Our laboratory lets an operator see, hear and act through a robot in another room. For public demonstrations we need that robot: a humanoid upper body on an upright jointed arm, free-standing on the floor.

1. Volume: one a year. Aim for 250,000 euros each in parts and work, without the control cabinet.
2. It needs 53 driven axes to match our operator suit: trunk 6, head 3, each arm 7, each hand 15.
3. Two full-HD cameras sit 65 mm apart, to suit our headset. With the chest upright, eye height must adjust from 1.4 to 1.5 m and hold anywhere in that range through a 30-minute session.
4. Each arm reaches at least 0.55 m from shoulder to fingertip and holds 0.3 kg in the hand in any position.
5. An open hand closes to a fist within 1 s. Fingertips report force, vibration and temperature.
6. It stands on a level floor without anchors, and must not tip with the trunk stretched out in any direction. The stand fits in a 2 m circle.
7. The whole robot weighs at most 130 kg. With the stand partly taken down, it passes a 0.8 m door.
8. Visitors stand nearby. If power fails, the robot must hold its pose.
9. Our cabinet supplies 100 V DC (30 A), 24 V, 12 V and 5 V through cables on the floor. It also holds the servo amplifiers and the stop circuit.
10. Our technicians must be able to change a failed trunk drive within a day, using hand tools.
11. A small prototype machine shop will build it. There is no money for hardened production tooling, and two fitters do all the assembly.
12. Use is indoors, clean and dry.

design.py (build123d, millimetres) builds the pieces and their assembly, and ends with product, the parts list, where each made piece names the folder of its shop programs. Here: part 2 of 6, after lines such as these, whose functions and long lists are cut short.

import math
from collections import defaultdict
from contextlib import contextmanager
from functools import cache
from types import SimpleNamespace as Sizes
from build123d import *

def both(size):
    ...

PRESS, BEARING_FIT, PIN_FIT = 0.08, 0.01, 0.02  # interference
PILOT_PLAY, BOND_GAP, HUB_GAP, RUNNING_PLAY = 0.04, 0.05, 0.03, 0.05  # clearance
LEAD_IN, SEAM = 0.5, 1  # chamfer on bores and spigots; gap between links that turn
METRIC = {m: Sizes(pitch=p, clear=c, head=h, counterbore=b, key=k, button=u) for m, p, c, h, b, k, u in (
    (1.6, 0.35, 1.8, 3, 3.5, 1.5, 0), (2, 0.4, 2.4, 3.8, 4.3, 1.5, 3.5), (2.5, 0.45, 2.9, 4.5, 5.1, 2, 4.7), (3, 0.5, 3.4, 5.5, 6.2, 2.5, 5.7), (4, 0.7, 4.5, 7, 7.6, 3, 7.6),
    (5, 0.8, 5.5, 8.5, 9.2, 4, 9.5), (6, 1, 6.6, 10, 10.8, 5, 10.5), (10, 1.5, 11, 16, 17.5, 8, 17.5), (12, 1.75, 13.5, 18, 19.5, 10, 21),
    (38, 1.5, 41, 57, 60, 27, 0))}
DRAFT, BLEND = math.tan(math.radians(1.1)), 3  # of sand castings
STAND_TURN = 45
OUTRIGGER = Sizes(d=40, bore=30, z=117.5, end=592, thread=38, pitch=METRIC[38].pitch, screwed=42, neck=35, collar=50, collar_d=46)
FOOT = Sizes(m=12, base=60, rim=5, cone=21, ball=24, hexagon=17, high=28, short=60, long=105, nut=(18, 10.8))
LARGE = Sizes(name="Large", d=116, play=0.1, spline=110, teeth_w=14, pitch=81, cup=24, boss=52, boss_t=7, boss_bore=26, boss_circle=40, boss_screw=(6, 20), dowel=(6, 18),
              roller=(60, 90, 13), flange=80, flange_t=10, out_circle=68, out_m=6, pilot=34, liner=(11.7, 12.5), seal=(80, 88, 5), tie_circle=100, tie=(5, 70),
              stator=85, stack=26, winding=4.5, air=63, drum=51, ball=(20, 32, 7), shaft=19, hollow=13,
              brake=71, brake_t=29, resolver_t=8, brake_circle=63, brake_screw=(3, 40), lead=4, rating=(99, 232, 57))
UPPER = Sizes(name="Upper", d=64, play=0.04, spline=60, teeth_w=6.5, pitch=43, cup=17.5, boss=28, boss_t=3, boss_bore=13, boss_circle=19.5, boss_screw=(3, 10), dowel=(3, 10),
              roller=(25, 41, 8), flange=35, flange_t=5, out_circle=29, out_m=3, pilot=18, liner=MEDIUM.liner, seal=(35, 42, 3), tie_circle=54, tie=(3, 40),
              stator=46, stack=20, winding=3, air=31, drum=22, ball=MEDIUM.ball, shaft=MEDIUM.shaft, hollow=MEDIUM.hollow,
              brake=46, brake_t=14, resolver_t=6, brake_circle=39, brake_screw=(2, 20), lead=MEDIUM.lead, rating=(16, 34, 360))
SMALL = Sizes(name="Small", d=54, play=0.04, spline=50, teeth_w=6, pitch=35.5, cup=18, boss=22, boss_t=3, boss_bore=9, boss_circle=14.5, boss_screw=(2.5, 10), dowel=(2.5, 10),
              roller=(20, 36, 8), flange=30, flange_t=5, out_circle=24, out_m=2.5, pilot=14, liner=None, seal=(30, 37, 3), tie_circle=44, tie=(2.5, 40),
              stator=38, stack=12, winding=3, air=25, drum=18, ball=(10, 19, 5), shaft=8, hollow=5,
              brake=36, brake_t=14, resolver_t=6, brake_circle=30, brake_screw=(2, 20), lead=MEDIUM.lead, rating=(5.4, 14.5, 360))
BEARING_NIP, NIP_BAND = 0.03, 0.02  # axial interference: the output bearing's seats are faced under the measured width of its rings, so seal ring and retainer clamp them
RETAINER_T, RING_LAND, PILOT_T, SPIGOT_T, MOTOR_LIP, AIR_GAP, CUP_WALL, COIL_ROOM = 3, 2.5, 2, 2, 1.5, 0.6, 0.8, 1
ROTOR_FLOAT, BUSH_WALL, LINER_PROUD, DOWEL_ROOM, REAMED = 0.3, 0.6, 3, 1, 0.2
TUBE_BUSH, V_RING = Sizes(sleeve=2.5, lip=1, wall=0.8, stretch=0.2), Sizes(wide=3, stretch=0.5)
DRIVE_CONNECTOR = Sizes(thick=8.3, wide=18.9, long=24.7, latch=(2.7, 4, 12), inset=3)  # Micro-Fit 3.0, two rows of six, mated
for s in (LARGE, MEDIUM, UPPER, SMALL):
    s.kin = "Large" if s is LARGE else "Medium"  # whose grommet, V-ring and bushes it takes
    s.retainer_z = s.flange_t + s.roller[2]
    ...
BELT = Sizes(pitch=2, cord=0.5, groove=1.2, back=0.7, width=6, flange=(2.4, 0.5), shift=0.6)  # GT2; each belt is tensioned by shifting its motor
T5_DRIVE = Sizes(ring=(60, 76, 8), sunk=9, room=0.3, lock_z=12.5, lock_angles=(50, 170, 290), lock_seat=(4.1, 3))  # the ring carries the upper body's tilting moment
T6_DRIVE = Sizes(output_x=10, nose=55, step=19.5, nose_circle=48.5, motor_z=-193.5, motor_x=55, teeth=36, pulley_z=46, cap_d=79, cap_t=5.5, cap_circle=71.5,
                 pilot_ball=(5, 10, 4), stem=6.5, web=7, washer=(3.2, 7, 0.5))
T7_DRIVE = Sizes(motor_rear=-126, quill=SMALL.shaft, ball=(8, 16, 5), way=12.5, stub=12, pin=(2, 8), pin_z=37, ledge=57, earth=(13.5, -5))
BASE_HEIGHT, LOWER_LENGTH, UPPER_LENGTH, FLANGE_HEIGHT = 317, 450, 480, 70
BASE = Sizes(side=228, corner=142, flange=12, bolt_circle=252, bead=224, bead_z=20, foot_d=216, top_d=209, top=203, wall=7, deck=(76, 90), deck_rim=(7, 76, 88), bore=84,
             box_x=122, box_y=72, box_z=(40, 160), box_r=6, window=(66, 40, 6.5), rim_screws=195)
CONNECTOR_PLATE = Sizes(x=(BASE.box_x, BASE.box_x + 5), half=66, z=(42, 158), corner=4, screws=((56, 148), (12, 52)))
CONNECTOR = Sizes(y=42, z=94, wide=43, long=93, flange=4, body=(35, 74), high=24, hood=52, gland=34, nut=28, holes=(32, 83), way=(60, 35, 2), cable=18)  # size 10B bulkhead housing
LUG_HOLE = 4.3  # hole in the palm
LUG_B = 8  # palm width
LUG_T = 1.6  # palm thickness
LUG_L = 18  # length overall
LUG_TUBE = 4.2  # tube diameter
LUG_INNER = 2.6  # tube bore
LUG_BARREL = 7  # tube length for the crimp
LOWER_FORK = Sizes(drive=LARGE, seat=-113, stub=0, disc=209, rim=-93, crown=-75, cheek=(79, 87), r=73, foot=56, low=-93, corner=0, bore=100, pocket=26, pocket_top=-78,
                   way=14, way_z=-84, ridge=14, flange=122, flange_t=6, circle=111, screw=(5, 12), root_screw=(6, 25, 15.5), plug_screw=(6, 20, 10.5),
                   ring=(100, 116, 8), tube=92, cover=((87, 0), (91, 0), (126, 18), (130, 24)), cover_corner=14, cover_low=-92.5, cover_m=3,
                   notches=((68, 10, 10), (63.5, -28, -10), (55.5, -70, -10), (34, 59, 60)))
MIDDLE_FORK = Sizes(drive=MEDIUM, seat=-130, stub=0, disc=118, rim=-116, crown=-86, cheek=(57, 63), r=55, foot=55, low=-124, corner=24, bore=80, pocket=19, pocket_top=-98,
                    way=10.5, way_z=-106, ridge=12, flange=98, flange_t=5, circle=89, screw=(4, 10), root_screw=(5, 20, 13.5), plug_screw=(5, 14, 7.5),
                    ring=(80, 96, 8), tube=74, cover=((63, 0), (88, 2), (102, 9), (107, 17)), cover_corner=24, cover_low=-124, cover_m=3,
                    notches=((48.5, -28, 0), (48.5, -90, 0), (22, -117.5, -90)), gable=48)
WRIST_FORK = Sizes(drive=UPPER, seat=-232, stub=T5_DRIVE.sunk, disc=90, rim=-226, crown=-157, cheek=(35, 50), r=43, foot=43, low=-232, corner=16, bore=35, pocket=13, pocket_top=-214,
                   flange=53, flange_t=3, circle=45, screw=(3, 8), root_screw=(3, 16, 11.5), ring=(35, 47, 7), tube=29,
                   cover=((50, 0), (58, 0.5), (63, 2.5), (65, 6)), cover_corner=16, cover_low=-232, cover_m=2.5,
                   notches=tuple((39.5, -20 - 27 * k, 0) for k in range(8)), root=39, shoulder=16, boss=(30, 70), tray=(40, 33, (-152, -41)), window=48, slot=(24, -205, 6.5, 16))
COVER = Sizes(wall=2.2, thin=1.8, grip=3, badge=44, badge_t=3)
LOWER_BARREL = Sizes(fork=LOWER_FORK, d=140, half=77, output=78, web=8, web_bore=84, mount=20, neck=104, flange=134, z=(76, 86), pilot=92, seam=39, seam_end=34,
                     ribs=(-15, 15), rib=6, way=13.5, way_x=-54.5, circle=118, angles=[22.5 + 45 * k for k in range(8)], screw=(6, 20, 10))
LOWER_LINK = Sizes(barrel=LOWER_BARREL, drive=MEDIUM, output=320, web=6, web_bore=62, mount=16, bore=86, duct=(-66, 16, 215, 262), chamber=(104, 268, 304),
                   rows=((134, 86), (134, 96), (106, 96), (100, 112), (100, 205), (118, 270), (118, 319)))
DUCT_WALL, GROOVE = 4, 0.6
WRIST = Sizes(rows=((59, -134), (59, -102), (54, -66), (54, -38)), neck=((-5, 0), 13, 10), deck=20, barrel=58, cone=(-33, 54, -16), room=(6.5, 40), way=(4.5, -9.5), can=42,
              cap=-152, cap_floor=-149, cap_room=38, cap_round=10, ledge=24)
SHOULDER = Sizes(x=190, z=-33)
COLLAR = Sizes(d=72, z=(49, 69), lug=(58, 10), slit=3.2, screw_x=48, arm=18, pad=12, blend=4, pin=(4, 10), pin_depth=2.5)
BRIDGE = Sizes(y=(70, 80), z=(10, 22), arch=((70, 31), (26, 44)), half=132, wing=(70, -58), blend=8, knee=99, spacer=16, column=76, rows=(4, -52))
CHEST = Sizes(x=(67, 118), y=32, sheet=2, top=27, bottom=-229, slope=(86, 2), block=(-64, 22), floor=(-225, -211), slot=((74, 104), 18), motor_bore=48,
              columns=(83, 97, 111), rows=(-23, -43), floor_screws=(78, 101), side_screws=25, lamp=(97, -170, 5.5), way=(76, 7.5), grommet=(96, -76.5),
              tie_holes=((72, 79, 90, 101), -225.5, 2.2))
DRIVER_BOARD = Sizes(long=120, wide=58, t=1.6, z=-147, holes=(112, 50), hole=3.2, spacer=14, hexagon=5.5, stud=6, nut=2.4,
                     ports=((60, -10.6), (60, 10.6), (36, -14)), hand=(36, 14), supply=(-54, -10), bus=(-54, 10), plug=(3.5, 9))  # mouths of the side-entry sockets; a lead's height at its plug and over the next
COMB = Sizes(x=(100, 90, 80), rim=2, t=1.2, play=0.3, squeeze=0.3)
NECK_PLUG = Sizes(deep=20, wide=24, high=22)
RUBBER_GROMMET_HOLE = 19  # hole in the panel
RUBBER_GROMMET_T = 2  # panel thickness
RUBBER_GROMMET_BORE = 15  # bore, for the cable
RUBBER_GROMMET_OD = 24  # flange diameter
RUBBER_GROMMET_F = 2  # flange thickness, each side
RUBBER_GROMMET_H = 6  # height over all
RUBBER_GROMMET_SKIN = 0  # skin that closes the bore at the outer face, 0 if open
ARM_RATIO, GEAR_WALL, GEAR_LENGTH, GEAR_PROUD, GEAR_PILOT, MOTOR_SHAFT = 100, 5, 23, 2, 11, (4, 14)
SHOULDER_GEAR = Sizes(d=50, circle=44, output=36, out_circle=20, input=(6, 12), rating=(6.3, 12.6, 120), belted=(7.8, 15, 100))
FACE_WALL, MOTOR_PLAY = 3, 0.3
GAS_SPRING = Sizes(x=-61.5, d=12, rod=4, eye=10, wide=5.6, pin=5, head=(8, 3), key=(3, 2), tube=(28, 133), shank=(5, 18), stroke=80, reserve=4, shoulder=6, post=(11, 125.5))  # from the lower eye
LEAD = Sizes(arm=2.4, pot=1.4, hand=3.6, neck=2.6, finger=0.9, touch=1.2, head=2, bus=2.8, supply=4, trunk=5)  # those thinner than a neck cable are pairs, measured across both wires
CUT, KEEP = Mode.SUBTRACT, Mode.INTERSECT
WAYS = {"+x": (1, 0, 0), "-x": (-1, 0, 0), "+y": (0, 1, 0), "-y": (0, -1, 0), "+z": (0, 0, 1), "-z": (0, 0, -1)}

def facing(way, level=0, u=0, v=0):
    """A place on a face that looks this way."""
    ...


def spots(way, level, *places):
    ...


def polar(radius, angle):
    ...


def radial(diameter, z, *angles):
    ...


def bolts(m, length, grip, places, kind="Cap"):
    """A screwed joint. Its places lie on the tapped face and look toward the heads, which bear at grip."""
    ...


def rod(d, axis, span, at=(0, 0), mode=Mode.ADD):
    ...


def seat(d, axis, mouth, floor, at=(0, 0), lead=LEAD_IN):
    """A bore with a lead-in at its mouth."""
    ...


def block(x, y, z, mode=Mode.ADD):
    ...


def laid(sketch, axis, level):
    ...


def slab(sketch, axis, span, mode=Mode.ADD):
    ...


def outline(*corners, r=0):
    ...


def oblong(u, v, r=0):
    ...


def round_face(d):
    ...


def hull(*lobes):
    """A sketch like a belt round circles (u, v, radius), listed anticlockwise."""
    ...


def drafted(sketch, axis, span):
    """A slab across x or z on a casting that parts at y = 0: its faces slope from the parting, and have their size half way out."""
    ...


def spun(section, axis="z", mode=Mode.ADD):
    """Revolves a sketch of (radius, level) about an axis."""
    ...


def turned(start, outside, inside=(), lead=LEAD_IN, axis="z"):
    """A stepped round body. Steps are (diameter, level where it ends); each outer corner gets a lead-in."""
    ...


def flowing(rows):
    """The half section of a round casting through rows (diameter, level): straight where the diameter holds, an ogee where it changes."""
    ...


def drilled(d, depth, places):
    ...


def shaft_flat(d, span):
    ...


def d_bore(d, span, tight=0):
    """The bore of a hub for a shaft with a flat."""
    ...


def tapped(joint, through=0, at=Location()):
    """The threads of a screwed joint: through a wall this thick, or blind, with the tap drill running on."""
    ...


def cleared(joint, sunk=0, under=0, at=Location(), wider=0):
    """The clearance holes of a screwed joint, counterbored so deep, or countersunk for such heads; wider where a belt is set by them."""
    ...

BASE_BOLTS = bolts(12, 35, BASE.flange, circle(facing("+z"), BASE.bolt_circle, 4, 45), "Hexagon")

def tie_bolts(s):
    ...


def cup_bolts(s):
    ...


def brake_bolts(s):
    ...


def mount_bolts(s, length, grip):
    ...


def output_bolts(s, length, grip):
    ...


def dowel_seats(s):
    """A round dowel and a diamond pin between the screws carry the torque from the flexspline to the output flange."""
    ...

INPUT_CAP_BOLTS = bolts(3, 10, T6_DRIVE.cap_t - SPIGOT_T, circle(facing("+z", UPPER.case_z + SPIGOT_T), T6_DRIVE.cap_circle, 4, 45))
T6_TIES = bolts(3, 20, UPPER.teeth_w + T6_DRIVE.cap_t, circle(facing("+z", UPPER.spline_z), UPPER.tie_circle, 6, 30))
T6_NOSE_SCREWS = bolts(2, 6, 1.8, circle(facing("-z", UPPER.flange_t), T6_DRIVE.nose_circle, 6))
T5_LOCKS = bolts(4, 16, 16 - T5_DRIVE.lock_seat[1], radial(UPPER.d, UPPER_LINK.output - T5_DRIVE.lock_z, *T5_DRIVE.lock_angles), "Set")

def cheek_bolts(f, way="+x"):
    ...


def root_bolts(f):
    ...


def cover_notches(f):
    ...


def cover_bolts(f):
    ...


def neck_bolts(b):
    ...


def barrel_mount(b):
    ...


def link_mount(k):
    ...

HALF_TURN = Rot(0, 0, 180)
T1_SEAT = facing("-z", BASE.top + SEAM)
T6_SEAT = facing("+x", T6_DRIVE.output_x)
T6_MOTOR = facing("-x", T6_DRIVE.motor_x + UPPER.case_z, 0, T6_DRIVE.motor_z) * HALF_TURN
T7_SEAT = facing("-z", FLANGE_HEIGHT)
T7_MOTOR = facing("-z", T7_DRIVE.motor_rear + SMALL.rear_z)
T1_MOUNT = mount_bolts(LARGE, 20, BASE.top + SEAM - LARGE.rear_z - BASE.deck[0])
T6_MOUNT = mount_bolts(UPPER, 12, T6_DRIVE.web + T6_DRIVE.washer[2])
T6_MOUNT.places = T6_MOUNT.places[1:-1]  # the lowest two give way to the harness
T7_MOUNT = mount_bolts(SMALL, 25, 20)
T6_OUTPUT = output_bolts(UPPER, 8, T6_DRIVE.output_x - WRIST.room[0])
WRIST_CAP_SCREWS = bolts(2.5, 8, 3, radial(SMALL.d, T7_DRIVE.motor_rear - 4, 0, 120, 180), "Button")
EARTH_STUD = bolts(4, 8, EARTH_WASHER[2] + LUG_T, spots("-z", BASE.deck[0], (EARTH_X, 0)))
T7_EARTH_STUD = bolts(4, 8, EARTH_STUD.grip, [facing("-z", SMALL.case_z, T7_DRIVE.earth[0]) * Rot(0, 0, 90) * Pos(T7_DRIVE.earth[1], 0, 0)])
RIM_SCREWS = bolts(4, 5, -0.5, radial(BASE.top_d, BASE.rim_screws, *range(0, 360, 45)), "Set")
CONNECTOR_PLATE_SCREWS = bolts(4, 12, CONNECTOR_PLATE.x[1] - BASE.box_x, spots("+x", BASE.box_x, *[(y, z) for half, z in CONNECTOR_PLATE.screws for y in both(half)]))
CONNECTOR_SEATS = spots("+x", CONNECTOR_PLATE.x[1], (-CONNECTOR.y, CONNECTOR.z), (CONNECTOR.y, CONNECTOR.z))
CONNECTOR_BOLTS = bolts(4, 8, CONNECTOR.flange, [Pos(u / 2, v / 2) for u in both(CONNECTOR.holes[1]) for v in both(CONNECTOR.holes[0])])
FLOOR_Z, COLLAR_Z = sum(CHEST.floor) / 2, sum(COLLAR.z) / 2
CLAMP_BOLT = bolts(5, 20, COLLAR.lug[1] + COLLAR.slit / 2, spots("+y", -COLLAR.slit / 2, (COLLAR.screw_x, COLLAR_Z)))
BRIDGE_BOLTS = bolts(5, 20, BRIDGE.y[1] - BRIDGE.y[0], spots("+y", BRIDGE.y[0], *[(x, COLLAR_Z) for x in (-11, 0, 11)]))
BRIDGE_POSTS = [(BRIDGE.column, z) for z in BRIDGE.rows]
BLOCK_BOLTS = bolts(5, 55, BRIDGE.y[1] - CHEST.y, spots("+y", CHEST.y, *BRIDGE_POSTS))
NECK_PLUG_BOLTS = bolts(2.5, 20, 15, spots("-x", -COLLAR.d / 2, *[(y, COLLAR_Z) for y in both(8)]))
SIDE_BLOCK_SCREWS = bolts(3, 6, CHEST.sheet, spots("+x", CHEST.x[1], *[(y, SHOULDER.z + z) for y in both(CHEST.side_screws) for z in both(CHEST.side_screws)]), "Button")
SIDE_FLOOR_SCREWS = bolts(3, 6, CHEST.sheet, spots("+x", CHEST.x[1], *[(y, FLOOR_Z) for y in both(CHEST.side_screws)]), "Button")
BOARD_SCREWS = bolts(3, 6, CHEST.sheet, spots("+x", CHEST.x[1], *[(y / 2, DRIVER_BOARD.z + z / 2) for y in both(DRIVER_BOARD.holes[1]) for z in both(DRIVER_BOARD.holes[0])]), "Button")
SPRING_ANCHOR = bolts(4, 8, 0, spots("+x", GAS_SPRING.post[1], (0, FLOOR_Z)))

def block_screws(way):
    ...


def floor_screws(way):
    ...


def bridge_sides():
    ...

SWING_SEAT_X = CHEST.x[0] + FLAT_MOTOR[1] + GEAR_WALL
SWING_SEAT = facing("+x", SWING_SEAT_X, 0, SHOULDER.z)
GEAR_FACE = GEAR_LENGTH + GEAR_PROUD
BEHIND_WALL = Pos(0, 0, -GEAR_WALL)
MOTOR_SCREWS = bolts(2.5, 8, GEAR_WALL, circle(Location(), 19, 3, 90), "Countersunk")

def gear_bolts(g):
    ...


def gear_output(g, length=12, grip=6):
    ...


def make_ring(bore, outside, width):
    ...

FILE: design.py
def foot_thread(stud):
    return [{"male": True, "d": FOOT.m, "pitch": METRIC[FOOT.m].pitch, "from": [0, 0, FOOT.high], "to": [0, 0, FOOT.high + stud]}]


def outrigger_thread(male, place):
    ends = (-2 * OUTRIGGER.pitch, -OUTRIGGER.screwed) if male else (0, -OUTRIGGER.screwed - 1.5 * OUTRIGGER.pitch)
    return {"male": male, "d": OUTRIGGER.thread, "pitch": OUTRIGGER.pitch, "from": position(place, 0, 0, ends[0]), "to": position(place, 0, 0, ends[1])}


# ================================================================ Torso drives
def make_output_flange(s):
    with BuildPart() as flange:
        turned(0, [(s.flange, s.flange_t - 0.5), (s.roller[0] + 2 * RING_LAND, s.flange_t + BEARING_NIP), (s.roller[0] + BEARING_FIT, s.retainer_z), (s.boss_bore - PILOT_PLAY, s.cup_z + s.boss_t)],
               [(s.pilot, PILOT_T + 0.5), (s.liner[1] + BOND_GAP if s.liner else s.boss_bore - 2.5, s.cup_z + s.boss_t)])
        tapped(output_bolts(s, 0, 0), through=s.flange_t + BEARING_NIP)
        tapped(cup_bolts(s))
        drilled(s.dowel[0] - PIN_FIT, s.dowel[1], dowel_seats(s))
        drilled(s.dowel[0] - REAMED, s.dowel[1] + DOWEL_ROOM, dowel_seats(s))
    return flange.part


def make_bearing_retainer(s):
    with BuildPart() as ring:
        turned(s.retainer_z, [(s.roller[0] + 2 * RING_LAND, s.cup_z)], [(s.boss_bore + 0.2, s.cup_z)], lead=0.3)
        cleared(cup_bolts(s))
        drilled(s.dowel[0] + PIN_FIT, s.dowel[1], dowel_seats(s))
    return ring.part


def make_seal_ring(s, d=0, screws=None):
    with BuildPart() as ring:
        turned(SEAM, [((d or s.d) - 0.2, s.flange_t)], [(s.seal[1], SEAM + s.seal[2]), (s.flange + 1, s.flange_t)], lead=0.3)
        cleared(screws or tie_bolts(s), sunk=s.flange_t)
    return ring.part


def housing_body(s, d, *nose):
    end = s.case_z + SPIGOT_T - 0.2
    turned(s.flange_t, [*nose, (d, end)], [(s.roller[1], s.retainer_z - BEARING_NIP), (s.roller[1] - 2 * RING_LAND, s.cup_z - 1), (s.pitch + 2, s.spline_z), (s.spline, end)])


def seat_tolerance(s, inner):
    """The length of an output bearing's seat, from the face that retainer or seal ring closes on to the shoulder."""
    r, way = (s.roller[0] / 2, 1) if inner else (s.roller[1] / 2, -1)
    face, shoulder = (s.retainer_z, s.flange_t + BEARING_NIP) if inner else (s.flange_t, s.retainer_z - BEARING_NIP)
    return {"datums": [[r - way, 0, face], [r, 0, s.flange_t + s.roller[2] / 2]], "features": [{"at": [r + way, 0, shoulder], "place": NIP_BAND}]}


def make_bearing_housing(s):
    with BuildPart() as housing:
        housing_body(s, s.d - s.play)
        cleared(tie_bolts(s))
        if s is UPPER:  # seats for the screws that lock it in the upper link
            drilled(*T5_DRIVE.lock_seat, radial(s.d, T5_DRIVE.lock_z, *[-a for a in T5_DRIVE.lock_angles]))
    return housing.part


def make_chest_gear_housing():
    """Its nose passes under the head's gear."""
    with BuildPart() as housing:
        housing_body(UPPER, UPPER.d - UPPER.play, (T6_DRIVE.nose, T6_DRIVE.step))
        tapped(T6_TIES)
        tapped(T6_NOSE_SCREWS)
    return housing.part


def make_painted_housing():
    """The chest's collar stands on its ledge, and is pinned to it."""
    with BuildPart() as housing:
        housing_body(SMALL, T7_DRIVE.ledge, (SMALL.d - SMALL.play, FLANGE_HEIGHT - COLLAR.z[0]))
        cleared(tie_bolts(SMALL))
        drilled(COLLAR.pin[0] + 2 * RUNNING_PLAY, COLLAR.pin_depth, radial(SMALL.d, FLANGE_HEIGHT - COLLAR_Z, 90))
    return housing.part


def make_motor_case(s):
    with BuildPart() as case:
        turned(s.case_z, [(s.spline - PILOT_PLAY, s.case_z + SPIGOT_T), (s.d - s.play, s.rear_z)],
               [(s.ball[1] - 3, s.case_z + MOTOR_LIP), (s.ball[1] - BEARING_FIT, s.room_z), (s.stator - 2, s.stack_z), (s.stator + BOND_GAP, s.shield_z), (s.stator + 1, s.rear_z)])
        tapped(tie_bolts(s))
        tapped(mount_bolts(s, 2.5 * s.tie[0], 0))
        if s is SMALL:
            lead_way(s)
            tapped(T7_EARTH_STUD, through=s.room_z - s.case_z)
    return case.part


def make_end_shield(s):
    with BuildPart() as shield:
        turned(s.shield_z, [(s.stator + 1 - HUB_GAP, s.rear_z)], [(s.ball[1] - BEARING_FIT, s.shield_z + s.ball[2] + ROTOR_FLOAT), (s.ball[1] - 3, s.rear_z)])
        tapped(brake_bolts(s), through=s.rear_z - s.shield_z)
        lead_way(s)
    return shield.part


def lead_way(s):
    """The motor's leads pass through shield, brake and resolver, between two brake screws; those of T7 through the front of the case."""
    rod(s.lead + 2 * BUSH_WALL, "z", (s.case_z, s.tail_z), (-s.brake_circle / 2, 0), CUT)


def make_lead_bush(s):
    return make_ring(s.lead, s.lead + 2 * BUSH_WALL, s.rear_z - s.shield_z)


def make_harness_tube(s, proud=LINER_PROUD):
    """It turns with the output, closes the gear's grease room, and keeps the harness off the fast rotor shaft."""
    with BuildPart() as tube:
        front, rear = tube_ends(s, proud)
        turned(front, [(s.liner[1], rear)], [(s.liner[0], rear)], lead=0)
    return tube.part


def make_seal_tube(s):
    """No cable passes a bending drive, so its tube ends flush."""
    return make_harness_tube(s, 0)


def tube_ends(s, proud=LINER_PROUD):
    return PILOT_T + 0.5 - proud, s.tail_z + proud


def make_tube_bush(s):
    b, (bore, d) = TUBE_BUSH, s.liner
    with BuildPart() as bush:
        turned(-b.sleeve, [(d + 2 * b.wall, b.lip)], [(d - b.stretch, 0), (bore, b.lip)], lead=0.3)
    return bush.part


def make_v_ring(s):
    """It sits on the harness tube, and its lip runs on the nose of the rotor shaft."""
    r, lip, wide = (s.liner[1] - V_RING.stretch) / 2, (s.hollow + s.shaft) / 4, V_RING.wide
    with BuildPart() as ring:
        spun(outline((r, -wide), (lip + 1, -wide), (lip + 1, -wide / 2), (lip - 0.2, -wide / 2), (lip + 0.2, 0), (lip - 0.3, 0), (r, -wide / 2)))
    return ring.part


def make_drive_connector():
    c, (high, wide, long) = DRIVE_CONNECTOR, DRIVE_CONNECTOR.latch
    with BuildPart() as connector:
        block(both(c.thick / 2), both(c.wide / 2), (0, c.long))
        block((-c.thick / 2 - high, 0), both(wide / 2), (c.long - long, c.long))
    return connector.part


def rotor_blank(s):
    journal, shoulder, end = s.ball[0] + BEARING_FIT, s.ball[0] + 2.5, s.shaft - HUB_GAP
    with BuildPart() as blank:
        turned(s.spline_z - 1, [(end, s.case_z + MOTOR_LIP), (journal, s.room_z), (shoulder, s.stack_z), (s.drum - BOND_GAP, s.stack_z + s.stack),
                                (s.drum + 3, s.stack_z + s.stack + 2), (shoulder, s.shield_z), (journal, s.shield_z + s.ball[2]), (end, s.tail_z)], [(s.hollow, s.tail_z)], lead=0.3)
    return blank.part


def make_rotor_shaft(s):
    with BuildPart() as shaft:
        add(rotor_blank(s))
        shaft_flat(s.shaft, (s.spline_z - 1, s.case_z))
        shaft_flat(s.shaft, (s.rear_z, s.tail_z))
        if s is SMALL:
            rod(T7_DRIVE.pin[0] + PIN_FIT, "y", both(s.shaft), (0, T7_DRIVE.pin_z), CUT)
    return shaft.part


def make_input_cap():
    s, end = UPPER, UPPER.case_z + T6_DRIVE.cap_t
    with BuildPart() as cap:
        turned(s.case_z, [(s.spline - PILOT_PLAY, s.case_z + SPIGOT_T), (T6_DRIVE.cap_d, end)], [(s.ball[1] - 3, end - s.ball[2]), (s.ball[1] - BEARING_FIT, end)])
        cleared(T6_TIES)
        cleared(INPUT_CAP_BOLTS)
    return cap.part


def input_blank():
    s, t = UPPER, T6_DRIVE
    boss, end = s.cup_z + s.boss_t, s.shaft - HUB_GAP
    with BuildPart() as blank:
        turned(boss - t.pilot_ball[2], [(t.pilot_ball[0] - HUB_GAP, boss + 0.5), (t.stem, s.spline_z), (end, s.case_z + 0.2), (s.ball[0] + BEARING_FIT, t.pulley_z - 0.4),
                                        (end, t.pulley_z + BELT.width)], lead=0.3)
    return blank.part


def make_input_shaft():
    with BuildPart() as shaft:
        add(input_blank())
        shaft_flat(UPPER.shaft, (UPPER.spline_z, UPPER.case_z))
        shaft_flat(UPPER.shaft, (T6_DRIVE.pulley_z - 0.2, T6_DRIVE.pulley_z + BELT.width))
    return shaft.part


def quill_blank():
    s, nose = SMALL, FLANGE_HEIGHT - T7_DRIVE.motor_rear - SMALL.rear_z + SMALL.spline_z - 1
    with BuildPart() as blank:
        turned(s.spline_z - 1, [(T7_DRIVE.quill - HUB_GAP, nose), (s.hollow - HUB_GAP, nose + T7_DRIVE.stub)], lead=0.3)
    return blank.part


def make_quill_shaft():
    with BuildPart() as shaft:
        add(quill_blank())
        shaft_flat(SMALL.shaft, (SMALL.spline_z - 1, SMALL.case_z))
        rod(T7_DRIVE.pin[0] - PIN_FIT, "y", both(SMALL.shaft), (0, FLANGE_HEIGHT - T7_DRIVE.motor_rear - SMALL.rear_z + T7_DRIVE.pin_z), CUT)
    return shaft.part


def make_circular_spline(s):
    with BuildPart() as ring:
        rod(s.spline, "z", (s.spline_z, s.case_z))
        rod(s.pitch + 0.2, "z", (s.spline_z, s.case_z), mode=CUT)
        cleared(tie_bolts(s))
    return ring.part


def make_flexspline(s):
    r, z, rim = s.pitch / 2 - 0.2, s.cup_z, s.case_z - 0.5
    with BuildPart() as cup:
        spun(outline((s.boss_bore / 2, z), (r - 2, z), (r, z + 2), (r, rim), (r - CUP_WALL, rim), (r - CUP_WALL, z + 2.4), (r - 2.4, z + CUP_WALL),
                     (s.boss / 2, z + CUP_WALL), (s.boss / 2, z + s.boss_t), (s.boss_bore / 2, z + s.boss_t)))
        cleared(cup_bolts(s))
        drilled(s.dowel[0] + PIN_FIT, s.dowel[1], dowel_seats(s))
    return cup.part


def make_wave_generator(s):
    with BuildPart() as cam:
        rod(s.pitch - 2 * CUP_WALL - 0.6, "z", (s.spline_z, s.case_z - 0.5))
        d_bore(s.shaft, (s.spline_z, s.case_z))
        spun(oblong((0.38 * s.pitch, 0.43 * s.pitch), (s.case_z - 2, s.case_z)), mode=CUT)  # ball track
    return cam.part


def make_stator(s):
    with BuildPart() as stator:
        rod(s.stator, "z", (s.stack_z, s.stack_z + s.stack))
        spun(oblong((s.air / 2 + 1, s.stator / 2 - 2), (s.stack_z - s.winding, s.stack_z + s.stack + s.winding)))
        rod(s.air, "z", (s.room_z, s.shield_z), mode=CUT)
    return stator.part


def make_magnet_rotor(s):
    with BuildPart() as rotor:
        spun(oblong((s.drum / 2, s.air / 2 - AIR_GAP), (s.stack_z, s.stack_z + s.stack)))
    return rotor.part


def make_brake_body(s):
    with BuildPart() as body:
        spun(oblong((s.shaft / 2 + 3, s.brake / 2), (s.rear_z, s.resolver_z)))
        rod(s.brake_circle - 5, "z", (s.rear_z + 2, s.rear_z + 5), mode=CUT)
        cleared(brake_bolts(s))
        lead_way(s)
    return body.part


def make_brake_disc(s):
    with BuildPart() as disc:
        rod(s.brake_circle - 6, "z", (s.rear_z + 2.1, s.rear_z + 4.9))
        rod(s.shaft + 5, "z", (s.rear_z + 0.5, s.rear_z + 9))
        d_bore(s.shaft, (s.rear_z, s.resolver_z))
    return disc.part


def make_resolver_stator(s):
    with BuildPart() as stator:
        spun(oblong((s.shaft / 2 + 4.3, s.brake / 2), (s.resolver_z, s.tail_z)))
        cleared(brake_bolts(s), sunk=s.resolver_t)
        lead_way(s)
    return stator.part


def make_resolver_rotor(s):
    with BuildPart() as rotor:
        rod(s.shaft + 8, "z", (s.resolver_z + 0.5, s.tail_z - 0.5))
        d_bore(s.shaft, (s.resolver_z, s.tail_z))
    return rotor.part


# ================================================================ Torso castings and covers
@cache
def base_body():
    b = BASE
    with BuildPart() as body:
        with BuildSketch():
            Rectangle(b.side, b.side)
            Rectangle(2 * b.corner, 2 * b.corner, rotation=45, mode=KEEP)
        extrude(amount=b.flange, taper=1.5)
        spun(outline((0, b.flange), (b.bead / 2, b.flange), (b.bead / 2 - 0.5, b.bead_z - 3), (b.foot_d / 2, b.bead_z), (b.top_d / 2, b.top), (0, b.top)))
        loft([laid(oblong((0, b.box_x), both(b.box_y - lean), b.box_r), "z", z) for z, lean in zip(b.box_z, (0, 2.5))])
        fillet(body.edges(Select.NEW), BLEND)
    return body.part


@cache
def base_room():
    b = BASE
    with BuildPart() as room:
        spun(outline((0, 0), (b.foot_d / 2 - b.wall, 0), (b.top_d / 2 - b.wall, b.top), (0, b.top)))
        slab(oblong((0, b.box_x - b.wall), both(b.box_y - b.wall - 2), b.box_r), "z", (b.box_z[0] + b.wall, b.box_z[1] - b.wall))
        (low, high), (thin, inner, outer), rim = b.deck, b.deck_rim, (b.foot_d - b.wall) / 2  # the deck thins to the wall's gauge before it meets it
        spun(outline((0, low), (rim, low), (rim, low + thin), (outer, low + thin), (inner, high), (0, high)), mode=CUT)
    return room.part


def make_base():
    with BuildPart() as base:
        add(base_body())
        add(base_room(), mode=CUT)
        rod(BASE.bore, "z", BASE.deck, mode=CUT)
        seat(LARGE.d, "z", BASE.deck[1], BASE.top + SEAM - LARGE.rear_z)
        cleared(T1_MOUNT, at=T1_SEAT * Rot(0, 0, STAND_TURN))
        cleared(BASE_BOLTS)
        tapped(EARTH_STUD)
        connector_windows(BASE.window, (BASE.box_x - BASE.wall - BASE.box_r, BASE.box_x))
        tapped(CONNECTOR_PLATE_SCREWS, through=BASE.wall + 1)
        drilled(RIM_SCREWS.m, 2 * BASE.wall, [place * Pos(0, 0, SEAM) for place in RIM_SCREWS.places])
    return base.part


def connector_windows(size, span):
    high, wide, corner = size
    for y in both(CONNECTOR.y):
        slab(oblong([y + u for u in both(wide / 2)], [CONNECTOR.z + v for v in both(high / 2)], corner), "x", span, CUT)


def make_connector_plate():
    p = CONNECTOR_PLATE
    with BuildPart() as plate:
        slab(oblong(both(p.half), p.z, p.corner), "x", p.x)
        connector_windows(CONNECTOR.way, p.x)  # the panel cut-out of size 10B, 60 x 35, with M4 on 83 x 32
        for place in CONNECTOR_SEATS:
            tapped(CONNECTOR_BOLTS, through=p.x[1] - p.x[0], at=place)
        cleared(CONNECTOR_PLATE_SCREWS)
    return plate.part


def make_lug_lug():
    end = LUG_L - LUG_B / 2
    with BuildPart() as lug:
        with BuildSketch():
            Circle(LUG_B / 2)
            with Locations((LUG_B / 4, 0)):
                Rectangle(LUG_B / 2 + 0.2, LUG_B)
            Circle(LUG_HOLE / 2, mode=Mode.SUBTRACT)
        extrude(amount=LUG_T)
        with BuildSketch(Plane.YZ.offset(LUG_B / 2)):  # the flat palm opens into the tube
            with Locations((0, LUG_T / 2)):
                RectangleRounded(LUG_B, LUG_T, 0.2 * LUG_T)
        with BuildSketch(Plane.YZ.offset(end - LUG_BARREL)):
            with Locations((0, LUG_TUBE / 2)):
                RectangleRounded(LUG_TUBE, LUG_TUBE, LUG_TUBE / 2 - 0.02)  # as good as round
        loft()
        with BuildSketch(Plane.YZ.offset(end - LUG_BARREL)):
            with Locations((0, LUG_TUBE / 2)):
                Circle(LUG_TUBE / 2)
        extrude(amount=LUG_BARREL)
        with BuildSketch(Plane.YZ.offset(end)):
            with Locations((0, LUG_TUBE / 2)):
                Circle(LUG_INNER / 2)
        extrude(amount=-LUG_BARREL, mode=Mode.SUBTRACT)
        with Locations((end - LUG_BARREL + 1.3, 0, LUG_TUBE)):
            Cylinder(0.8, LUG_TUBE, mode=Mode.SUBTRACT)  # to see that the wire is home
    return lug.part


def make_connector_socket():
    c = CONNECTOR
    with BuildPart() as socket:
        slab(oblong(both(c.long / 2), both(c.wide / 2), 4), "z", (0, c.flange))
        slab(oblong(both(c.body[1] / 2), both(c.body[0] / 2), 4), "z", (0, c.high))
        cleared(CONNECTOR_BOLTS)
    return socket.part


def make_connector_hood():
    c, top = CONNECTOR, CONNECTOR.high + CONNECTOR.hood
    with BuildPart() as hood:
        loft([laid(oblong(both(half), both(c.wide / 2), 5), "z", z) for half, z in ((c.body[1] / 2 + 3, c.high / 2), (c.body[1] / 2 + 3, c.high + 12), (c.body[1] / 2 - 8, top))], ruled=True)
        for u in both(c.body[1] / 4):  # latch pegs
            rod(7, "y", both(c.wide / 2 + 4), (u, c.high))
        slab(oblong(both(c.body[1] / 2), both(c.body[0] / 2), 4), "z", (0, c.high), CUT)
    return hood.part


def make_connector_gland():
    with BuildPart() as gland:
        turned(0, [(CONNECTOR.gland - 5, CONNECTOR.nut)], [(CONNECTOR.cable, CONNECTOR.nut)], lead=1.5)
        for z in (0, CONNECTOR.nut / 2):
            with BuildSketch(Plane.XY.offset(z)):
                RegularPolygon(CONNECTOR.gland / 2, 6, major_radius=False)
                Circle(CONNECTOR.cable / 2 + 2, mode=CUT)
            extrude(amount=CONNECTOR.nut / 3)
    return gland.part


def cheek(f, inset=0, low=None, corner=None):
    low, corner = low or f.low, f.corner if corner is None else max(corner - inset, 5)
    y, z = f.foot - inset - corner, low + inset + corner
    return hull((0, 0, f.r - inset), (-y, z, corner), (y, z, corner))


def cast_cheek(f, side, stock):
    y, z = f.foot - f.corner, f.low + f.corner
    return drafted(hull((0, 0, f.r), (-y, z, f.corner), (0, z - DRAFT * y, f.corner), (y, z, f.corner)), "x", (side * f.cheek[0], side * (f.cheek[1] + stock)))


@cache
def lower_fork_root():
    f = LOWER_FORK
    with BuildPart() as root:
        with BuildSketch(Plane.XZ):
            with BuildLine():
                Polyline((0, f.crown), (0, f.seat), (f.disc / 2, f.seat), (f.disc / 2, f.rim))
                TangentArc((0, f.crown), (f.disc / 2, f.rim), tangent=(1, 0))
            make_face()
        revolve(axis=Axis.Z)
        slab(outline((-3 * f.ridge, f.rim), (3 * f.ridge, f.rim), (f.ridge, f.crown + 1), (0, f.crown + 2), (-f.ridge, f.crown + 1)), "x", both(f.cheek[0] + 1))  # over the cable way
    return root.part


@cache
def middle_fork_root():
    f = MIDDLE_FORK
    with BuildPart() as root:
        spun(outline((0, f.seat), (f.disc / 2, f.seat), (f.disc / 2, f.rim - 2), (f.gable - 6, f.rim + 6), (0, f.rim + 6)))
        slab(outline((-f.foot + f.corner, f.low + 2), (0, f.low + 1), (f.foot - f.corner, f.low + 2), (f.gable, f.rim + 2), (f.ridge, f.crown - 1), (0, f.crown + 1), (-f.ridge, f.crown - 1), (-f.gable, f.rim + 2)), "x", both(f.cheek[0] + 1))
    return root.part


@cache
def wrist_fork_root():
    f = WRIST_FORK
    with BuildPart() as root:
        rod(f.disc, "z", (f.seat, f.rim))
        y, z = f.root - f.shoulder, f.crown - f.shoulder
        slab(hull((y, z, f.shoulder), (0, z + 0.5, f.shoulder), (-y, z, f.shoulder), (-y, f.seat + f.shoulder + 1, f.shoulder), (y, f.seat + f.shoulder + 1, f.shoulder)), "x", both(f.cheek[0] + 1))
        slab(hull((0, z, f.shoulder / 2), (-f.disc / 2 + 1, f.rim, 0), (f.disc / 2 - 1, f.rim, 0)), "x", both(2))
        add(drafted(round_face(f.boss[1]), "x", (f.boss[0], f.cheek[0] + 2)))
    return root.part


def cast_fork(f, root, stock):
    with BuildPart() as body:
        add(root)
        for side in (1, -1):
            add(cast_cheek(f, side, stock))
    return body.part


def fork_features(f, root):
    """Two cheeks on a root, the pilot and screws on the twisting drive below, and the threads for trunnion and covers."""
    add(cast_fork(f, root, 1))
    for side in (1, -1):
        block((side * f.cheek[1], side * f.disc), both(f.disc), (f.low if f is LOWER_FORK else f.seat, f.r), CUT)
    block(both(f.disc), both(f.disc), (f.seat - PILOT_T, f.seat), CUT)
    if f.stub:  # journal for the support bearing; its shoulder stands clear, so the fork seats on the output flange alone
        rod(T5_DRIVE.ring[0] - BOND_GAP, "z", (f.seat - f.stub, f.seat))
        rod(T5_DRIVE.ring[0] + 2 * RING_LAND, "z", (f.seat - SEAM + T5_DRIVE.room, f.seat))
    rod(f.drive.pilot - PILOT_PLAY, "z", (f.seat - f.stub - PILOT_T, f.seat))
    rod(f.pocket, "z", (f.seat - f.stub - PILOT_T, f.pocket_top), mode=CUT)
    cleared(root_bolts(f), sunk=f.crown + 2 - f.seat + f.stub - f.root_screw[2], at=facing("-z", f.seat - f.stub))
    seat(f.bore, "x", -f.cheek[1], 0)
    wall = 0 if f is WRIST_FORK else f.cheek[1] - f.cheek[0] + 1
    tapped(cheek_bolts(f, "-x"), through=wall)
    for side in (Location(), HALF_TURN):
        tapped(cover_bolts(f), through=wall, at=side)
    if wall:
        seat(f.bore, "x", f.cheek[1], 0)
        tapped(cheek_bolts(f), through=wall)
        rod(f.way, "x", (-f.cheek[1], 0), (0, f.way_z), CUT)


def make_lower_fork():
    with BuildPart() as fork:
        fork_features(LOWER_FORK, lower_fork_root())
    return fork.part


def make_middle_fork():
    with BuildPart() as fork:
        fork_features(MIDDLE_FORK, middle_fork_root())
    return fork.part


def make_wrist_fork():
    f, rear = WRIST_FORK, T6_DRIVE.motor_x + UPPER.case_z - UPPER.rear_z
    with BuildPart() as fork:
        fork_features(f, wrist_fork_root())
        for side in (1, -1):  # trays for belt and harness
            slab(oblong(both(f.tray[1]), f.tray[2], 12), "x", (side * f.tray[0], side * f.cheek[1]), CUT)
        rod(T6_DRIVE.cap_d, "x", (f.cheek[1], f.cheek[1] + SPIGOT_T))
        seat(UPPER.d, "x", f.cheek[1] + SPIGOT_T, 0)
        tapped(INPUT_CAP_BOLTS, at=T6_SEAT)
        seat(UPPER.d + 2 * BELT.shift, "x", f.cheek[1], rear, (0, T6_DRIVE.motor_z))
        rod(UPPER.d - 2, "x", (-f.cheek[1], rear - T6_DRIVE.web), (0, T6_DRIVE.motor_z), CUT)
        rod(f.window, "x", (0, rear), (0, T6_DRIVE.motor_z), CUT)
        half, top, corner, end = f.slot  # the harness's way under the motor; the root screws bear on its floor
        slab(oblong(both(half), (f.seat - f.stub + f.root_screw[2], top), corner), "x", (-f.cheek[1], end), CUT)
        cleared(T6_MOUNT, at=T6_MOTOR, wider=BELT.shift)
    return fork.part


def make_cover(f, badge=False):
    wall = COVER.thin if f is WRIST_FORK else COVER.wall
    section = lambda x, inset: laid(cheek(f, inset, f.cover_low, f.cover_corner), "x", x)
    (near, _), (far, last) = f.cover[0], f.cover[-1]
    notch = lambda y, z, a, r: hull((y, z, r), (y + polar(10, a)[0], z + polar(10, a)[1], r))
    with BuildPart() as room:
        loft([section(x, inset + wall) for x, inset in f.cover[:-2]] + [section(f.cover[-2][0] - wall / 2, f.cover[-2][1] + wall), section(far - wall, last + wall / 2)], ruled=True)
        for place in cover_notches(f):
            slab(notch(*place, METRIC[f.cover_m].counterbore / 2 + COVER.thin), "x", (near, far), CUT)
    with BuildPart() as cover:
        loft([section(*row) for row in f.cover], ruled=True)
        add(room.part, mode=CUT)
        start, wider = (f.cover[1][0] - wall, 0.3) if f is MIDDLE_FORK else (near + COVER.grip, 0)
        for place in cover_notches(f):
            slab(notch(*place, METRIC[f.cover_m].counterbore / 2 + wider), "x", (start, far), CUT)
        cleared(cover_bolts(f), sunk=(far - near) * (f is MIDDLE_FORK))
        if badge:
            spun(outline((0, far), (COVER.badge / 2, far), (COVER.badge / 2 - COVER.badge_t, far + COVER.badge_t), (0, far + COVER.badge_t)), "x")
    return cover.part


def make_drive_plug(b):
    f, s = b.fork, b.fork.drive
    end = f.cheek[1] + f.flange_t
    with BuildPart() as plug:
        turned(b.output - PILOT_T, [(s.pilot - PILOT_PLAY, b.output), (f.bore - s.play, f.cheek[1]), (f.flange, end)],
               [(s.liner[1], b.output + f.plug_screw[2]), (s.flange + 4, end)], axis="x")
        cleared(output_bolts(s, *f.plug_screw[1:]), at=facing("-x", b.output))
        cleared(cheek_bolts(f))
    return plug.part


def make_trunnion(f, reach):
    """The hollow pivot in the idle cheek; its nose carries the bearing, whose outer face lies at reach."""
    end = f.cheek[1] + f.flange_t
    with BuildPart() as trunnion:
        turned(reach - f.ring[2], [(f.bore - f.drive.play, f.cheek[1]), (f.flange, end)], [(f.tube, end)], axis="x")
        cleared(cheek_bolts(f))
    return trunnion.part


def barrel_body(b):
    with BuildPart() as body:
        with Locations(Rot(180, 0, 0)):
            rod(b.d, "x", both(b.half))
        slab(hull((0, 0, b.neck / 2), (b.way_x, 0, b.way / 2 + DUCT_WALL)), "z", (0, b.z[1] - BLEND))
        if b is LOWER_BARREL:
            fillet(body.edges(Select.NEW), b.rib)
            groove = Plane.ZX * outline((b.d / 2 - GROOVE, b.seam), (b.d / 2 + GROOVE, b.seam - 2 * GROOVE), (b.d / 2 + GROOVE, b.seam + 2 * GROOVE))
            revolve(Rot(b.seam_end, 0, 0) * groove, Axis.X, 360 - 2 * b.seam_end, mode=CUT)
        add(drafted(round_face(b.flange), "z", (b.z[0], b.z[1] - 2)))
        rod(b.flange, "z", (b.z[1] - 4, b.z[1]))
        for x in b.ribs:
            tip = math.sqrt((b.flange / 2) ** 2 - (abs(x) + b.rib) ** 2)
            add(drafted(outline((-tip, b.z[0] + 1), (-0.44 * b.d, 0.2 * b.d), (0.44 * b.d, 0.2 * b.d), (tip, b.z[0] + 1)), "x", (x - b.rib / 2, x + b.rib / 2)))
    return body.part


def barrel_bores(b):
    """(diameter, from x, to x) of the drive's bore, the web, the cable room and the bearing seat."""
    s, ring = b.fork.drive, b.fork.ring
    web = b.output - s.rear_z
    return [(s.d, b.half, web), (b.web_bore, web, web - b.web), (ring[1] - 2 * RING_LAND, ring[2] - b.half, web - b.web), (ring[1] + 2 * BOND_GAP, -b.half, ring[2] - b.half)]


def make_barrel(b):
    with BuildPart() as barrel:
        add(barrel_body(b))
        for d, mouth, floor in barrel_bores(b):
            seat(d, "x", mouth, floor)
        seat(b.pilot, "z", b.z[1], b.z[1] - SPIGOT_T - 1)
        rod(b.way, "z", (0, b.z[1]), (b.way_x, 0), CUT)
        cleared(barrel_mount(b), at=facing("-x", b.output))
        tapped(neck_bolts(b), through=b.z[1] - b.z[0] + 1)
    return barrel.part


def duct(k, wall=0, below=0):
    """The cable duct along a link's side, which fades into its head; with a wall, the room inside."""
    outer, r, straight, end = k.duct
    lobe = lambda x, z: laid(hull((0, 0, r + 4 - wall), (x + r, 0, r - wall)), "z", z)
    top = k.output - k.drive.rear_z - k.web - DUCT_WALL
    with BuildPart() as way:
        loft([lobe(outer, k.rows[0][1] - below), lobe(outer, top)] if wall else [lobe(outer, k.rows[1][1]), lobe(outer, straight), lobe(8 - k.rows[-1][0] / 2, end)], ruled=True)
    return way.part

def link_body(k):
    with BuildPart() as body:
        spun(flowing(k.rows))
        add(duct(k))
        fillet([e for e in body.edges(Select.NEW) if e.center().Z > k.rows[1][1] + 1], BLEND)
        r, z = k.rows[-1][0] / 2, k.rows[-1][1] - 16
        spun(outline((r - GROOVE, z), (r + GROOVE, z - 2 * GROOVE), (r + GROOVE, z + 2 * GROOVE)), mode=CUT)
    return body.part


def link_chamber(k):
    d, low, high = k.chamber
    return outline((0, low - 12), (k.drive.d / 2 - 4, low - 12), (d / 2, low), (d / 2, high - 4), (k.drive.d / 2 - 4, high + 2), (0, high + 2))


def make_link(k):
    foot, web = k.rows[0][1], k.output - k.drive.rear_z
    with BuildPart() as link:
        add(link_body(k))
        rod(k.barrel.pilot - k.barrel.fork.drive.play, "z", (foot - SPIGOT_T, foot))
        rod(k.bore, "z", (foot - SPIGOT_T, web - k.web), mode=CUT)
        add(duct(k, DUCT_WALL, SPIGOT_T), mode=CUT)
        rod(k.web_bore, "z", (web - k.web, web), mode=CUT)
        seat(k.drive.d, "z", k.rows[-1][1], web)
        spun(link_chamber(k), mode=CUT)
        if k is LOWER_LINK:
            cleared(link_mount(k), at=facing("-z", k.output))
        else:
            (head, top), outside = k.rows[-1], T5_DRIVE.ring[1]
            seat(outside + BOND_GAP, "z", top, k.output)
            seat(outside - 2 * RING_LAND, "z", k.output, k.output - SPIGOT_T)
            seat(k.drive.d, "z", k.output - SPIGOT_T, web)
            drilled(T5_LOCKS.m, head / 4, radial(head, k.output - T5_DRIVE.lock_z, *T5_DRIVE.lock_angles))
        cleared(neck_bolts(k.barrel))
    return link.part


@cache
def wrist_skin():
    w, (end, small, knee) = WRIST, WRIST.cone
    with BuildPart() as body:
        spun(flowing(w.rows))
        (left, right), y, r = w.neck
        slab(hull((right + 0.5, 0, r), (right, y, r), (left, y, r), (left - 0.5, 0, r), (left, -y, r), (right, -y, r)), "z", (w.rows[-1][1], w.deck))
        for (d, z), rise in ((w.rows[-1], 3), ((SMALL.d, w.deck), -12)):
            spun(outline((0, z), (d / 2, z), (0, z + rise)))
        spun(outline((0, end), (small / 2, end), (w.barrel / 2, knee), (w.barrel / 2, T6_DRIVE.output_x - 2), (SMALL.d / 2, T6_DRIVE.output_x), (0, T6_DRIVE.output_x)), "x")
        rod(SMALL.d, "z", (w.deck, FLANGE_HEIGHT - SMALL.case_z - SPIGOT_T))
    return body.part


def make_wrist_body():
    w, top, ring, face = WRIST, FLANGE_HEIGHT - SMALL.case_z, WRIST_FORK.ring, T6_DRIVE.output_x
    with BuildPart() as body:
        add(wrist_skin())
        rod(SMALL.spline - PILOT_PLAY, "z", (top - SPIGOT_T, top))
        rod(T6_DRIVE.nose + 0.6, "x", (face, SMALL.d), mode=CUT)
        block((SMALL.spline / 2, SMALL.d), both(SMALL.d), (w.ledge, top), CUT)  # takes off the feather edge over the gear's nose
        rod(UPPER.pilot - PILOT_PLAY, "x", (face, face + PILOT_T))
        seat(ring[1] + BOND_GAP, "x", w.cone[0], w.cone[0] + ring[2])
        rod(w.room[1], "x", (w.cone[0], w.room[0]), mode=CUT)
        seat(SMALL.d, "z", w.rows[0][1], T7_DRIVE.motor_rear + SMALL.rear_z - SMALL.case_z + 0.5)
        rod(w.can, "z", (w.rows[0][1], w.rows[-1][1] - 6), mode=CUT)
        rod(T7_DRIVE.way, "z", (w.rows[0][1], top), mode=CUT)
        seat(T7_DRIVE.ball[1] - BEARING_FIT, "z", top, top - T7_DRIVE.ball[2] - 0.5)
        rod(w.way[0], "z", (w.rows[0][1], 0), (w.way[1], 0), CUT)
        cleared(T6_OUTPUT, at=T6_SEAT)
        tapped(tie_bolts(SMALL), at=T7_SEAT)
        cleared(WRIST_CAP_SCREWS, under=1)
    return body.part


def wrist_cap_blank():
    w, (d, rim) = WRIST, WRIST.rows[0]
    with BuildPart() as blank:
        turned(w.cap, [(d, rim), (SMALL.d - PILOT_PLAY, T7_DRIVE.motor_rear)], [(0, w.cap_floor), (w.cap_room, T7_DRIVE.motor_rear)], lead=0.3)
    return blank.part


def make_wrist_cap():
    w, (d, _) = WRIST, WRIST.rows[0]
    with BuildPart() as cap:
        rod(d, "z", (w.cap, T7_DRIVE.motor_rear))
        fillet(cap.edges().sort_by(Axis.Z)[0], w.cap_round)
        add(wrist_cap_blank(), mode=KEEP)
        cleared(T7_MOUNT, sunk=w.cap_round, at=T7_MOTOR)
        tapped(WRIST_CAP_SCREWS, through=(SMALL.d - w.cap_room) / 2 + 1)
    return cap.part


# ================================================================ Chest
def make_chest_collar():
    c = COLLAR
    with BuildPart() as collar:
        with BuildSketch(Plane.XY.offset(c.z[0])):
            Circle(c.d / 2)
            add(oblong((0, c.lug[0]), both(c.lug[1])))
            add(oblong(both(c.arm), (0, BRIDGE.y[0])))
            fillet([v for v in vertices() if math.hypot(v.X, v.Y) < c.d / 2 + 1], c.blend)
            add(hull((0, 0, c.d / 2 - 1), (-c.d / 2, c.pad, 0), (-c.d / 2, -c.pad, 0)))
            add(oblong((0, c.lug[0]), both(c.slit / 2)), mode=CUT)
        extrude(amount=c.z[1] - c.z[0])
        seat(SMALL.d, "z", *c.z)
        tapped(CLAMP_BOLT, through=c.lug[1])
        cleared(CLAMP_BOLT)
        tapped(BRIDGE_BOLTS)
        tapped(NECK_PLUG_BOLTS)
        rod(c.pin[0] - PIN_FIT, "y", (-c.d, 0), (0, COLLAR_Z), CUT)
    return collar.part


def make_chest_bridge():
    b, (low, high) = BRIDGE, BRIDGE.z
    half = [(b.wing[0], low), b.wing, (b.half, b.wing[1]), (b.half, high), (b.knee, high), *b.arch, (COLLAR.arm, COLLAR.z[1])]
    with BuildPart() as bridge:
        slab(outline(*half, *[(-x, z) for x, z in half[::-1]], r=b.blend / 2), "y", b.y)
        cleared(BRIDGE_BOLTS)
        for side in bridge_sides():
            cleared(BLOCK_BOLTS, at=side)
    return bridge.part


def make_bridge_spacer():
    length = BRIDGE.y[0] - CHEST.y - CHEST.sheet
    with BuildPart() as spacer:
        turned(0, [(BRIDGE.spacer, length)], [(METRIC[BLOCK_BOLTS.m].clear, length)], lead=0.3)
    return spacer.part


def chest_outline(low, top):
    (inner, outer), drop = CHEST.x, CHEST.top - CHEST.slope[1]
    outer += CHEST.sheet * (top == CHEST.top)
    return [(inner, low), (outer, low), (outer, top - drop), (CHEST.slope[0], top), (inner, top)]


def make_shoulder_block():
    axis = (0, SHOULDER.z)
    with BuildPart() as body:
        slab(outline(*chest_outline(*CHEST.block)), "y", both(CHEST.y))
        seat(SHOULDER_GEAR.d, "x", CHEST.x[1], SWING_SEAT_X, axis)
        seat(CHEST.motor_bore, "x", CHEST.x[0], SWING_SEAT_X - GEAR_WALL, axis)
        gear_seat(SHOULDER_GEAR, SWING_SEAT)
        cleared(MOTOR_SCREWS, at=SWING_SEAT * BEHIND_WALL)
        rod(CHEST.way[1], "z", (CHEST.block[0], SHOULDER.z), (CHEST.way[0], 0), CUT)
        for way in ("+y", "-y"):
            tapped(block_screws(way))
            tapped(bolts(BLOCK_BOLTS.m, BLOCK_BOLTS.length, BLOCK_BOLTS.grip, spots(way, WAYS[way][1] * CHEST.y, *BRIDGE_POSTS)))
        tapped(SIDE_BLOCK_SCREWS)
    return body.part


def make_chest_floor():
    with BuildPart() as floor:
        block(CHEST.x, both(CHEST.y), CHEST.floor)
        rod(GAS_SPRING.post[0], "x", (CHEST.x[1], GAS_SPRING.post[1]), (0, FLOOR_Z))  # the gas spring's post stands out through the side panel
        slab(oblong(CHEST.slot[0], both(CHEST.slot[1]), 7), "z", CHEST.floor, CUT)
        for joint in (floor_screws("+y"), floor_screws("-y"), SIDE_FLOOR_SCREWS, SPRING_ANCHOR):
            tapped(joint)
    return floor.part


def make_cable_comb():
    """It grips the leads that hang from the boards, and takes their weight off the plugs."""
    c, ((near, far), half), (low, top) = COMB, CHEST.slot, CHEST.floor
    with BuildPart() as comb:
        for more, span in ((-c.play, (low, top)), (c.rim, (top, top + c.t))):
            slab(oblong((near - more, far + more), both(half + more), 7 + more), "z", span)
        for x in c.x:
            for (_, v), d in ((DRIVER_BOARD.supply, LEAD.supply), (DRIVER_BOARD.bus, LEAD.bus)):
                slab(hull((x, -v, (d - c.squeeze) / 2), (x, -3 * v, (d - c.squeeze) / 2)), "z", (low, top + c.t), CUT)
    return comb.part


def make_chest_panel(way):
    y = WAYS[way][1] * CHEST.y, WAYS[way][1] * (CHEST.y + CHEST.sheet)
    with BuildPart() as panel:
        slab(outline(*chest_outline(CHEST.bottom, CHEST.top), r=1.5), "y", y)
        cleared(block_screws(way))
        cleared(floor_screws(way))
        if way == "+y":
            cleared(BLOCK_BOLTS)
            rod(RUBBER_GROMMET_HOLE, "y", y, CHEST.grommet, CUT)
        rod(CHEST.lamp[2], "y", y, CHEST.lamp[:2], CUT)  # shows the middle board's lamp; the others are read with a panel off
        for x in CHEST.tie_holes[0]:
            rod(CHEST.tie_holes[2], "y", y, (x, CHEST.tie_holes[1]), CUT)
    return panel.part


def make_side_panel():
    x = CHEST.x[1], CHEST.x[1] + CHEST.sheet
    with BuildPart() as panel:
        slab(oblong(both(CHEST.y - 0.2), (CHEST.bottom, CHEST.slope[1]), 1.5), "x", x)
        rod(SHOULDER_GEAR.d + 1, "x", x, (0, SHOULDER.z), CUT)
        rod(GAS_SPRING.post[0] + 1.5, "x", x, (0, FLOOR_Z), CUT)
        for joint in (SIDE_BLOCK_SCREWS, SIDE_FLOOR_SCREWS, BOARD_SCREWS):
            cleared(joint)
    return panel.part


def make_driver_board():
    b = DRIVER_BOARD
    with BuildPart() as board:
        with BuildSketch():
            Rectangle(b.long, b.wide)
            with GridLocations(*b.holes, 2, 2):
                Circle(b.hole / 2, mode=CUT)
        extrude(amount=b.t)
    return board.part


def make_hexagon(length, stud=0):
    with BuildPart() as spacer:
        with BuildSketch():
            RegularPolygon(DRIVER_BOARD.hexagon / 2, 6, major_radius=False)
        extrude(amount=length)
        if stud:
            rod(3, "z", (length, length + stud))
        rod(3, "z", (0, stud + 1 if stud else length), mode=CUT)
    return spacer.part


def spacer_threads():
    b = DRIVER_BOARD
    return [{"male": male, "d": 3, "pitch": 0.5, "from": [0, 0, a], "to": [0, 0, z]} for male, a, z in ((False, 0, b.stud + 1), (True, b.spacer, b.spacer + b.stud))]


def make_rubber_grommet_grommet():
    with BuildPart() as grommet:
        with Locations((0, 0, RUBBER_GROMMET_F / 2), (0, 0, -RUBBER_GROMMET_T - RUBBER_GROMMET_F / 2)):
            Cylinder(RUBBER_GROMMET_OD / 2, RUBBER_GROMMET_F)
        fillet(grommet.edges(), 0.4 * RUBBER_GROMMET_F)
        with Locations((0, 0, -RUBBER_GROMMET_T / 2)):
            Cylinder(RUBBER_GROMMET_HOLE / 2, RUBBER_GROMMET_T)  # the groove that the panel sits in
        with Locations((0, 0, RUBBER_GROMMET_F - RUBBER_GROMMET_SKIN)):
            Cylinder(RUBBER_GROMMET_BORE / 2, RUBBER_GROMMET_H - RUBBER_GROMMET_SKIN, align=(Align.CENTER, Align.CENTER, Align.MAX), mode=Mode.SUBTRACT)
        rims = grommet.edges().filter_by(GeomType.CIRCLE).filter_by(lambda e: abs(e.radius - RUBBER_GROMMET_BORE / 2) < 0.01).sort_by(Axis.Z)
        fillet(rims[:1] if RUBBER_GROMMET_SKIN else rims, 0.2 * RUBBER_GROMMET_F)
    return grommet.part


def make_neck_plug():
    with BuildPart() as plug:
        slab(oblong(both(NECK_PLUG.wide / 2), (COLLAR_Z - NECK_PLUG.high / 2, COLLAR_Z + NECK_PLUG.high / 2 - 1), 2), "x", (-COLLAR.d / 2, -COLLAR.d / 2 - NECK_PLUG.deep))
        cleared(NECK_PLUG_BOLTS, sunk=NECK_PLUG.deep)
    return plug.part


# ================================================================ Bought drives of arms and neck
def make_gear_case(g):
    with BuildPart() as case:
        turned(-PILOT_T, [(GEAR_PILOT - PILOT_PLAY, 0), (g.d - PILOT_PLAY, GEAR_LENGTH)], [(7, 1.5), (g.output + 0.4, GEAR_LENGTH)], lead=0.3)
        cleared(gear_bolts(g), sunk=GEAR_LENGTH)
    return case.part


def make_gear_output(g):
    with BuildPart() as output:
        rod(g.output, "z", (2, GEAR_FACE))
        rod(g.output - 2 * CUP_WALL, "z", (2, GEAR_LENGTH / 2), mode=CUT)
        rod(GEAR_PILOT, "z", (GEAR_FACE - PILOT_T - 0.5, GEAR_FACE), mode=CUT)
        tapped(gear_output(g))
    return output.part


def make_gear_wave(g, shaft=False):
    with BuildPart() as wave:
        rod(g.output - 2 * CUP_WALL - 0.2, "z", (2, 8))
        if shaft:
            rod(g.input[0], "z", (-g.input[1], 2))
            shaft_flat(g.input[0], (-g.input[1], -FACE_WALL))
        else:
            d_bore(MOTOR_SHAFT[0], (2, 8), -HUB_GAP)
    return wave.part


def make_motor_can(d, length, shaft, pilot, screws):
    with BuildPart() as can:
        turned(-length, [(d, 0), (pilot - PILOT_PLAY, PILOT_T)])
        rod(shaft[0] + RUNNING_PLAY, "z", (-length / 2, PILOT_T), mode=CUT)
        rod(d / 2 + AIR_GAP, "z", (-0.7 * length - 0.1, -0.3 * length + 0.1), mode=CUT)
        tapped(screws)
    return can.part


def make_motor_shaft(can, inside, shaft):
    d, length = shaft
    with BuildPart() as spindle:
        rod(d, "z", (-inside / 2, length))
        rod(can / 2, "z", (-0.7 * inside, -0.3 * inside))
        shaft_flat(d, (FACE_WALL, length))
    return spindle.part
